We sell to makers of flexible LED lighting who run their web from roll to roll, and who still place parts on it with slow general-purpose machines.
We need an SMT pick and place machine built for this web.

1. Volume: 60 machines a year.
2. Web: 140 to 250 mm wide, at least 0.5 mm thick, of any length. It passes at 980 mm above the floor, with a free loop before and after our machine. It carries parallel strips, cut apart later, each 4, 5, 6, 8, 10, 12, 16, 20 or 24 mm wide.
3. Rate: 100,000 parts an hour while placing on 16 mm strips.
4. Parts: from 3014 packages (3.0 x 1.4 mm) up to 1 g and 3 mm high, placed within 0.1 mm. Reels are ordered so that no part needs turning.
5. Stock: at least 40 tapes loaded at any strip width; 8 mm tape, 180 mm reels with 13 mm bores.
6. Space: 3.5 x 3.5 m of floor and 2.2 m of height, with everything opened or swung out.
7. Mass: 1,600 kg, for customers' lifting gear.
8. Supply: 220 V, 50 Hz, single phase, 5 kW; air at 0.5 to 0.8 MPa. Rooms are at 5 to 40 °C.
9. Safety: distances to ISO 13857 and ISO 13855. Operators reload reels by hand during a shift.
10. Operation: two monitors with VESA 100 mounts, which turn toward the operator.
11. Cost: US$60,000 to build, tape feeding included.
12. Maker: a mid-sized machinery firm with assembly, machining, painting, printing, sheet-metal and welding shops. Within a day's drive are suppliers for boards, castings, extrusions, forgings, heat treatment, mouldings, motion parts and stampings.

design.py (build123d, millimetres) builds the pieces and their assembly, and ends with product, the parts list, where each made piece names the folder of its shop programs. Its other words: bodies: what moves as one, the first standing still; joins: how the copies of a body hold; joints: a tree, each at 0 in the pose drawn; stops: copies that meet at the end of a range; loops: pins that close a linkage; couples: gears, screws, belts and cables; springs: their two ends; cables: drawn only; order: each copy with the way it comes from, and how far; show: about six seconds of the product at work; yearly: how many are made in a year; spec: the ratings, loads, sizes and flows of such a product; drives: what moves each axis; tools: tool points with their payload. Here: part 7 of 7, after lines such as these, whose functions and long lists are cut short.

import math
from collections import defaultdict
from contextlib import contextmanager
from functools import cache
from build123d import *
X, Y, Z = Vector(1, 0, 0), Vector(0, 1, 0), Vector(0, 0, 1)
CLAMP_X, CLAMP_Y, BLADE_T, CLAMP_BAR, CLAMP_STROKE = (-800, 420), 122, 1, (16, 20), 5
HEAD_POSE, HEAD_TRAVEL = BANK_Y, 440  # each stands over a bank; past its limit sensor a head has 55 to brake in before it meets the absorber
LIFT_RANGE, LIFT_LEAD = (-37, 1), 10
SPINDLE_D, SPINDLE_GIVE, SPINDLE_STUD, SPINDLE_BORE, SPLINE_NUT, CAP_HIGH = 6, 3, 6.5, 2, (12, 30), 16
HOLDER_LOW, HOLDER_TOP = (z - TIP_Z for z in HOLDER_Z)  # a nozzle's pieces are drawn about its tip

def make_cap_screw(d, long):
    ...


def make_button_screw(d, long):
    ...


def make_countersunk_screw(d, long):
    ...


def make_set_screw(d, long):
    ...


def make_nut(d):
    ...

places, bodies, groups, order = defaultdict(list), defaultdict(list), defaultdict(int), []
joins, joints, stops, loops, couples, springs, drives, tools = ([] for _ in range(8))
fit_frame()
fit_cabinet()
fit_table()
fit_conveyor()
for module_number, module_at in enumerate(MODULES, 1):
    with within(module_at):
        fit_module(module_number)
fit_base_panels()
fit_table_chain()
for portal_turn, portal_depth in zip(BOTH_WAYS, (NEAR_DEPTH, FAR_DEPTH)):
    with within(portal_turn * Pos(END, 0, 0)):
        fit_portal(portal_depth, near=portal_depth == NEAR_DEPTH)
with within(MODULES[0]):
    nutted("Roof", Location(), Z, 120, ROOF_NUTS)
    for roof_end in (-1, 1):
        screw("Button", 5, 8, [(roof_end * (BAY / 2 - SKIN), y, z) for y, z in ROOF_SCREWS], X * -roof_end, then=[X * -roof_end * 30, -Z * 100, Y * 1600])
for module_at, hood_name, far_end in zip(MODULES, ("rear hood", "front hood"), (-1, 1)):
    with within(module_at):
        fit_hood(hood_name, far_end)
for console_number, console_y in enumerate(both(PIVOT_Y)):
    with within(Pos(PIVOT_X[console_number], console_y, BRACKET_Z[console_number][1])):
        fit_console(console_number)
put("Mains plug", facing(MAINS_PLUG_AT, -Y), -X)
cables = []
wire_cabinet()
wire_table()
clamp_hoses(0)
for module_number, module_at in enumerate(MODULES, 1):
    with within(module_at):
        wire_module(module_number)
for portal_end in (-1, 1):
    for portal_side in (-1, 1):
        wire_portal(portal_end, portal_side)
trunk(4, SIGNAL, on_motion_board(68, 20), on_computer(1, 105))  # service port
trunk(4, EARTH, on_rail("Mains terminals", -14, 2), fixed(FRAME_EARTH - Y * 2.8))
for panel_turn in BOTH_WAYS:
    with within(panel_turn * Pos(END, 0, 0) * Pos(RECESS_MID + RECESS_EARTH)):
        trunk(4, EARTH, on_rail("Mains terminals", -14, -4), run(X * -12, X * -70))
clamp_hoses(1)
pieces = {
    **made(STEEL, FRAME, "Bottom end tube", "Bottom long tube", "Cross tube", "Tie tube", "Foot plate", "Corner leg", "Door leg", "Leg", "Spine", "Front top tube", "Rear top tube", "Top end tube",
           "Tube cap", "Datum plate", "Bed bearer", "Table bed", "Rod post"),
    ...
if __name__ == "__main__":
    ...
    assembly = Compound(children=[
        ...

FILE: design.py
        *[at * make_cap_screw(3, 12) for at in places["Cap screw M3x12"]],  # Cap screw M3x12
        *[at * make_set_screw(3, 5) for at in places["Set screw M3x5"]],  # Set screw M3x5
        *[at * make_cap_screw(4, 16) for at in places["Cap screw M4x16"]],  # Cap screw M4x16
        *[at * make_countersunk_screw(5, 20) for at in places["Countersunk screw M5x20"]],  # Countersunk screw M5x20
        *[at * make_cap_screw(4, 10) for at in places["Cap screw M4x10"]],  # Cap screw M4x10
        *[at * make_cap_screw(4, 18) for at in places["Cap screw M4x18"]],  # Cap screw M4x18
        *[at * make_button_screw(5, 20) for at in places["Button screw M5x20"]],  # Button screw M5x20
        *[at * make_cap_screw(3, 20) for at in places["Cap screw M3x20"]],  # Cap screw M3x20
        *[at * make_button_screw(5, 12) for at in places["Button screw M5x12"]],  # Button screw M5x12
        *[at * make_nut(4) for at in places["Nut M4"]],  # Nut M4
        *[at * make_button_screw(4, 12) for at in places["Button screw M4x12"]],  # Button screw M4x12
        *[at * make_cap_screw(6, 20) for at in places["Cap screw M6x20"]],  # Cap screw M6x20
        *[at * make_cap_screw(5, 12) for at in places["Cap screw M5x12"]],  # Cap screw M5x12
        *[at * make_button_screw(4, 25) for at in places["Button screw M4x25"]],  # Button screw M4x25
        *[at * make_button_screw(6, 12) for at in places["Button screw M6x12"]],  # Button screw M6x12
        *[at * make_cap_screw(8, 60) for at in places["Cap screw M8x60"]],  # Cap screw M8x60
        *[at * make_set_screw(6, 20) for at in places["Set screw M6x20"]],  # Set screw M6x20
    ])

PLACE, PICK, FIRST_TIP = -HEAD_POSE, LIFT_RANGE[0] + SPINDLE_GIVE, places["Nozzle tip"][0].position
SECOND_LINE = 3  # the second bank's parts go down beside the first one's line
product = {
    "name": "Roll-to-roll LED strip pick and place machine",
    "yearly": 60,
    "pieces": pieces,
    "bodies": dict(bodies),
    "joins": joins,
    "joints": joints,
    "stops": stops,
    "loops": loops,
    "couples": couples,
    "springs": springs,
    "cables": cables,
    "drives": drives,
    "tools": tools,
    "order": order,
    "show": [
        {"move": {"belt": 360, "front hood": 45}, "seconds": 1},
        {"move": {"near clamp": -CLAMP_STROKE, "far clamp": -CLAMP_STROKE, "lift 1": PICK, "lift 2": PICK}, "seconds": 0.3},
        {"move": {"lift 1": 0, "lift 2": 0}, "seconds": 0.3},
        {"move": {"head 1": PLACE, "head 2": PLACE}, "seconds": 0.5},
        {"move": {"lift 1": PICK, "lift 2": PICK}, "seconds": 0.3},
        {"move": {"lift 1": 0, "lift 2": 0}, "seconds": 0.3},
        {"move": {"head 1": 2 * PLACE, "head 2": 2 * PLACE, "table": 250}, "seconds": 0.6},
        {"move": {"lift 1": PICK, "lift 2": PICK}, "seconds": 0.3},
        {"move": {"lift 1": 0, "lift 2": 0}, "seconds": 0.3},
        {"move": {"head 1": PLACE - SECOND_LINE, "head 2": PLACE - SECOND_LINE}, "seconds": 0.5},
        {"move": {"lift 1": PICK, "lift 2": PICK}, "seconds": 0.3},
        {"move": {"lift 1": 0, "lift 2": 0, "near clamp": 0, "far clamp": 0}, "seconds": 0.3},
        {"move": {"head 1": 0, "head 2": 0, "table": 0, "belt": 720, "front hood": 0}, "seconds": 1},
    ],
    "spec": {"grams": 1600000, "volts": 220, "watts": 5000, "mates": [["Monitor-1", "VESA 100"], ["Monitor-2", "VESA 100"]],
             "flows": [{"of": "air", "bar": 0.8, "in": list(FIRST_TIP + Z), "out": list(FIRST_TIP + Z * (HOLDER_TOP + CAP_HIGH + 2)), "bore": 0.9}]},
}
